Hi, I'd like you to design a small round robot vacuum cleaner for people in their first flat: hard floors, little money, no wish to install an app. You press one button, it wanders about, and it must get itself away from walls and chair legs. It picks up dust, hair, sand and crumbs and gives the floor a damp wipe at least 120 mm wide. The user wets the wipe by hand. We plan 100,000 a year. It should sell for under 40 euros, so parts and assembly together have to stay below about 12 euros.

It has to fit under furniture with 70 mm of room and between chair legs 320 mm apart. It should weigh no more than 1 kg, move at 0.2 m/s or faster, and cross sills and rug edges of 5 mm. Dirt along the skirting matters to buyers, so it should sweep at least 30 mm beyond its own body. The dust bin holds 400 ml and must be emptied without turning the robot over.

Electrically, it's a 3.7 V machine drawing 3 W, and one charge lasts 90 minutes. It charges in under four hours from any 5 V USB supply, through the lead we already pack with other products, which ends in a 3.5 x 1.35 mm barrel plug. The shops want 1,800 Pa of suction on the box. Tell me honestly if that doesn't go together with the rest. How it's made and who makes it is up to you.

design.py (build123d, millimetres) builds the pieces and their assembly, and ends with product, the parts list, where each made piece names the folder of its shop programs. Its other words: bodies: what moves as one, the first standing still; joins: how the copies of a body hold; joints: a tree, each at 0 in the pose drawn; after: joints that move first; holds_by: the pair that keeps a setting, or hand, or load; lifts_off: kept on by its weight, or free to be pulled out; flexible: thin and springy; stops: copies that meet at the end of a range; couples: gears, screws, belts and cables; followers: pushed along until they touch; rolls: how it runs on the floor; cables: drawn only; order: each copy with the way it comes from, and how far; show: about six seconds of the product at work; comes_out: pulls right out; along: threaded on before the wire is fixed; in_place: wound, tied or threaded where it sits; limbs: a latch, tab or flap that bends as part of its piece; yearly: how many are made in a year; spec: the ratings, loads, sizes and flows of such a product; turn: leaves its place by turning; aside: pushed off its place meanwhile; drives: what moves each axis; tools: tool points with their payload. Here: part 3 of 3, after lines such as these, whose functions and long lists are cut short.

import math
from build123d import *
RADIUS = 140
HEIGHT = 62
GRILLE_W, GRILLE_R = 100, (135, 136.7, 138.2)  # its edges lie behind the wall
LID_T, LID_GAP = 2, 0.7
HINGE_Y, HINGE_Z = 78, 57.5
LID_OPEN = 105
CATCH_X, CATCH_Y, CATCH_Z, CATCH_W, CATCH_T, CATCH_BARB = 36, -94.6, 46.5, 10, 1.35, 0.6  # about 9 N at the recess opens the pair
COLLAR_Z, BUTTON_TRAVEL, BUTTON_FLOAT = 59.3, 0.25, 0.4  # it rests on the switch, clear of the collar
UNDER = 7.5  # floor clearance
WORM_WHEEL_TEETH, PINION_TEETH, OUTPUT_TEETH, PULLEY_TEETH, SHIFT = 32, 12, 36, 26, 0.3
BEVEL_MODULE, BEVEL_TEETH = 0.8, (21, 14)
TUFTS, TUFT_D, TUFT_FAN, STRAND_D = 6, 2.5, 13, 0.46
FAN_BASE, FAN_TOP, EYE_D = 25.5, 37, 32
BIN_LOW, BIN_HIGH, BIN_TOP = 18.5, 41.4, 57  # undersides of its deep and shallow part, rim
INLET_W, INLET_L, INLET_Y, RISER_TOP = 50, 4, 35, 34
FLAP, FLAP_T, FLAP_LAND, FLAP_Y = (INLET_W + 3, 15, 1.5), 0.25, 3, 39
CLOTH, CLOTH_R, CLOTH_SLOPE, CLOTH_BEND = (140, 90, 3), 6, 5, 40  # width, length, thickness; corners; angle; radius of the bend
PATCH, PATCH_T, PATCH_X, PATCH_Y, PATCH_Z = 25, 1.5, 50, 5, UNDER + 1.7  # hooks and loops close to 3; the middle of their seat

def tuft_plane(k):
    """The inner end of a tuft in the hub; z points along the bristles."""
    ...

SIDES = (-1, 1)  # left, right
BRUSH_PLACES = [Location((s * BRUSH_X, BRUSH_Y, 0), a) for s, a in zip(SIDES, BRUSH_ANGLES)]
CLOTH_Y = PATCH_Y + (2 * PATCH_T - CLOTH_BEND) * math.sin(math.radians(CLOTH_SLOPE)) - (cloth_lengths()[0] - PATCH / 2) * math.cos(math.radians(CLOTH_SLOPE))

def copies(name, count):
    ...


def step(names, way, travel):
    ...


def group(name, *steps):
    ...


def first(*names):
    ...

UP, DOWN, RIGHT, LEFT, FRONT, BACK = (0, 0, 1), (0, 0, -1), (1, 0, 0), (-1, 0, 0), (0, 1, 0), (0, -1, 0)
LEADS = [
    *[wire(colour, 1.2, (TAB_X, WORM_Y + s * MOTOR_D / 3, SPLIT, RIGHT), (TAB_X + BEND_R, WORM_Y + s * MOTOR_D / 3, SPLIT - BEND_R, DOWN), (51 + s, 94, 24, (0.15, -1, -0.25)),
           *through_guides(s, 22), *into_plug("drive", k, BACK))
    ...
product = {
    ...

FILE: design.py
    "couples": [
        {"follows": "worm wheel", "drive": "drive rotor", "ratio": 1 / WORM_WHEEL_TEETH, "between": ["Worm wheel-1", "Worm-1"]},
        {"follows": "main shaft", "drive": "worm wheel", "ratio": PINION_TEETH / OUTPUT_TEETH, "between": ["Output gear-1", "Worm wheel-1"]},
        # a differential: the axle follows the swivel as well, by the same ratio
        {"follows": "axle", "drive": "main shaft", "ratio": BEVEL_TEETH[0] / BEVEL_TEETH[1], "between": ["Axle bevel-1", "Drive bevel-1"]},
        {"follows": "counter pulley", "drive": "worm wheel", "ratio": 1, "between": ["Gear pulley-1", "Gear pulley-2"]},
        {"follows": "left brush", "drive": "counter pulley", "between": ["Brush pulley-1", "Gear pulley-1"], "belt": "Belt-1"},
        {"follows": "right brush", "drive": "worm wheel", "between": ["Brush pulley-2", "Gear pulley-2"], "belt": "Belt-2"},
    ],
    "limbs": [
        *[{"name": name, "of": "Lid-1", "box": [[s * CATCH_X - CATCH_W / 2 - 1, CATCH_Y - 2, CATCH_Z - 4], [s * CATCH_X + CATCH_W / 2 + 1, CATCH_Y + 3, HEIGHT - LID_T - 0.3]],
           "at": [s * CATCH_X, CATCH_Y + CATCH_T / 2, HEIGHT - LID_T - 0.3], "axis": list(RIGHT), "range": [0, 4]} for s, name in zip(SIDES, ("left catch", "right catch"))],
        {"name": "flap", "of": "Flap-1", "box": [[-INLET_W, -FLAP[1], -1], [INLET_W, FLAP[1] / 2 - FLAP_LAND, 2]], "at": [0, FLAP_Y + FLAP[1] / 2 - FLAP_LAND, RISER_TOP + FLAP_T], "axis": list(LEFT), "range": [0, 50]},
        {"name": "cloth", "of": "Cloth-1", "box": [[-CLOTH[0], -CLOTH[1], -1], [CLOTH[0], PATCH_Y - PATCH / 2 - 1 - CLOTH_Y, UNDER]], "at": [0, PATCH_Y - PATCH / 2 - 1, UNDER / 2], "axis": list(LEFT), "range": [0, 3.5]},
    ],
    "followers": [
        {"joint": "switch", "between": ["Start switch stem-1", "Button-1"], "toward": -1},
        *[{"joint": name, "between": [name, "Top shell-1"], "toward": -1} for name in ("left catch", "right catch")],
    ],
    "rolls": {"along": list(FRONT), "wheels": [["axle", "Tyre-1"], ["left idler", "Tyre-3"], ["right idler", "Tyre-4"]], "driven_by": "axle"},
    "drives": [
        # The one travel motor: 134 rpm and 0.002 N m at each brush, and 156 rpm and 0.01 N m at the wheels (0.02 at 0.55 A, 0.08 at stall).
        # The swivel has no motor of its own: from 1.4 N of push one wheel slips, and the main shaft takes the carrier round.
        {"joint": "drive rotor", "by": ["Drive motor-1", "Drive motor shaft-1"], "rated": 0.0007, "peak": 0.0037, "speed": 60000, "brake": False},
        {"joint": "fan", "by": ["Fan motor-1", "Fan motor shaft-1"], "rated": 0.0009, "peak": 0.004, "speed": 57000, "brake": False},
    ],
    "tools": [{"on": "Bin-1", "at": [0, INLET_Y - 20, BIN_LOW + 15], "payload_kg": 0.1}],
    "cables": LEADS,
    "order": [
        first("Tray-1"),
        group("output", first("Main shaft-1"), step("Output gear-1", UP, 16)),
        group("worm shaft", first("Pulley shaft-2"), step("Worm wheel-1", DOWN, 14)),
        group("drive motor", first("Drive motor-1", "Drive motor shaft-1"), step("Worm-1", LEFT, 10)),
        group("gearbox", first("Gearbox base-1"), step("@output", UP, 30), step("@worm shaft", UP, 15), step("Pulley shaft-1", UP, 15), step("@drive motor", UP, 15),
              step("Gearbox cover-1", UP, 15), step(copies("Gearbox screw", 2), UP, 12), step("Gear pulley-2", UP, 8), step("Gear pulley-1", UP, 8)),
        step("@gearbox", UP, 35),
        step(copies("Mounting screw", 3), UP, 20),
        step("Carrier-1", DOWN, 30),
        step("Drive bevel-1", DOWN, 25),
        *[group(f"wheel {k}", first(f"Wheel-{k}"), step(f"Tyre-{k}", RIGHT, 12)) for k in (1, 2, 3, 4)],
        group("wheel set", first("Axle-1"), step("Axle bevel-1", LEFT, 22), step("@wheel 1", LEFT, 12), step("@wheel 2", RIGHT, 12)),
        step("@wheel set", DOWN, 30),
        step("Carrier cap-1", DOWN, 20),
        step(copies("Cap screw", 2), DOWN, 20),
        *[entry for k in (1, 2) for entry in (
            group(f"idler {k}", first(f"Idler pin-{k}"), step(f"@wheel {k + 2}", RIGHT, 20)), step(f"@idler {k}", DOWN, 28),
            step(f"Tower bush-{k}", UP, 8), step(f"Tower bush-{k + 2}", DOWN, 22),
            group(f"spindle {k}", first(f"Spindle-{k}"), step(f"Brush post-{k}", DOWN, 8)), step(f"@spindle {k}", DOWN, 50), step(f"Brush pulley-{k}", UP, 8),
            {"put": [f"Belt-{k}"], "in_place": "wound"})],  # stretched on by 6 %
        step("Scraper-1", UP, 55),
        step("Scraper clamp-1", UP, 45),
        step(copies("Clamp screw", 3), UP, 45),
        group("fan unit", first("Fan housing-1"), step(["Fan motor-1", "Fan motor shaft-1"], DOWN, 12), step(copies("Motor screw", 2), UP, 15), step("Impeller-1", UP, 12),
              step("Fan cover-1", UP, 5), step("Fan gasket-1", UP, 5)),
        step("@fan unit", UP, 45),
        step(copies("Fan screw", 4), UP, 35),
        step("Cell pad-2", FRONT, 10),
        step("Cell-1", UP, 45),
        group("strap", first("Cell strap-1"), step("Cell pad-1", DOWN, 15)),
        step("@strap", UP, 35),
        step(copies("Strap screw", 2), UP, 40),
        group("main board", first("Main board-1"), step(["Charging socket-1", "Socket contacts-1", "Cell header-1", *copies("Motor header", 2), "Button header-1"], UP, 6)),
        step("@main board", UP, 45),
        step(copies("Board screw", 2), UP, 45),
        group("button board", first("Button board-1"), step(["Start switch-1", "Start switch stem-1"], UP, 5)),
        step("@button board", UP, 10),
        step(copies("Button screw", 2), UP, 10),
        step([*copies("Motor plug", 2), "Button plug-1", "Cell plug-1"], UP, 35),
        step("Button-1", UP, 10),
        step("Grille-1", UP, 40),
        group("top", first("Top shell-1"),
              {"put": ["Lid-1"], "turn": {"at": [0, HINGE_Y, HINGE_Z], "axis": list(LEFT), "angle": 90}, "path": [[0, -8, 0], [0, 0, 15]]},
              step(copies("Hinge keeper", 2), DOWN, 50), step(copies("Keeper screw", 2), DOWN, 50)),
        group("bin", first("Bin-1"), step("Flap-1", UP, 25), group("filter", first("Filter frame-1"), step("Filter-1", DOWN, 5)), step("@filter", UP, 15), step("Bin cover-1", UP, 15)),
        step("@top", UP, 55),
        step(copies("Case screw", 6), DOWN, 50),
        step("Front band-1", UP, 55),
        step(copies("Band screw", 3), DOWN, 50),
        {**step("@bin", UP, 60), "aside": {"Lid-1": [0, 0, 130]}},
        *[entry for k in (1, 2) for entry in (
            group(f"brush {k}", first(f"Brush hub-{k}"), *[step(f"Tuft-{(k - 1) * TUFTS + n + 1}", (BRUSH_PLACES[k - 1] * tuft_plane(n).location).z_axis.direction, 8) for n in range(TUFTS)]),
            step(f"@brush {k}", DOWN, 15))],
        *[step([f"Hook patch-{k}", f"Loop patch-{k}"], DOWN, 10) for k in (1, 2)],
        step("Cloth-1", DOWN, 10),
    ],
    "show": [
        {"move": {"button": BUTTON_TRAVEL}, "seconds": 0.2},
        {"move": {"button": 0}, "light": True, "seconds": 0.2},
        {"move": {"drive rotor": 46080, "fan": 3600, "flap": 45}, "seconds": 2.2, "steady": True},
        {"move": {"swivel": 360, "fan": 5400}, "seconds": 1.2, "steady": True},
        {"move": {"lid": LID_OPEN, "flap": 0}, "seconds": 1},
        {"move": {"bin": 60}, "seconds": 0.8},
        {"move": {"bin": 0}, "seconds": 0.6},
        {"move": {"lid": 0}, "seconds": 0.8},
    ],
    "spec": {"size": [2 * RADIUS, None, HEIGHT], "grams": 1000, "volts": 3.7, "watts": 3, "run_hours": 1.5,
             "flows": [{"of": "air", "bar": 0.018, "in": [0, INLET_Y, UNDER], "out": [0, -GRILLE_R[1], (FAN_BASE + FAN_TOP) / 2], "open": {"flap": 45}, "bore": 2}]},
}
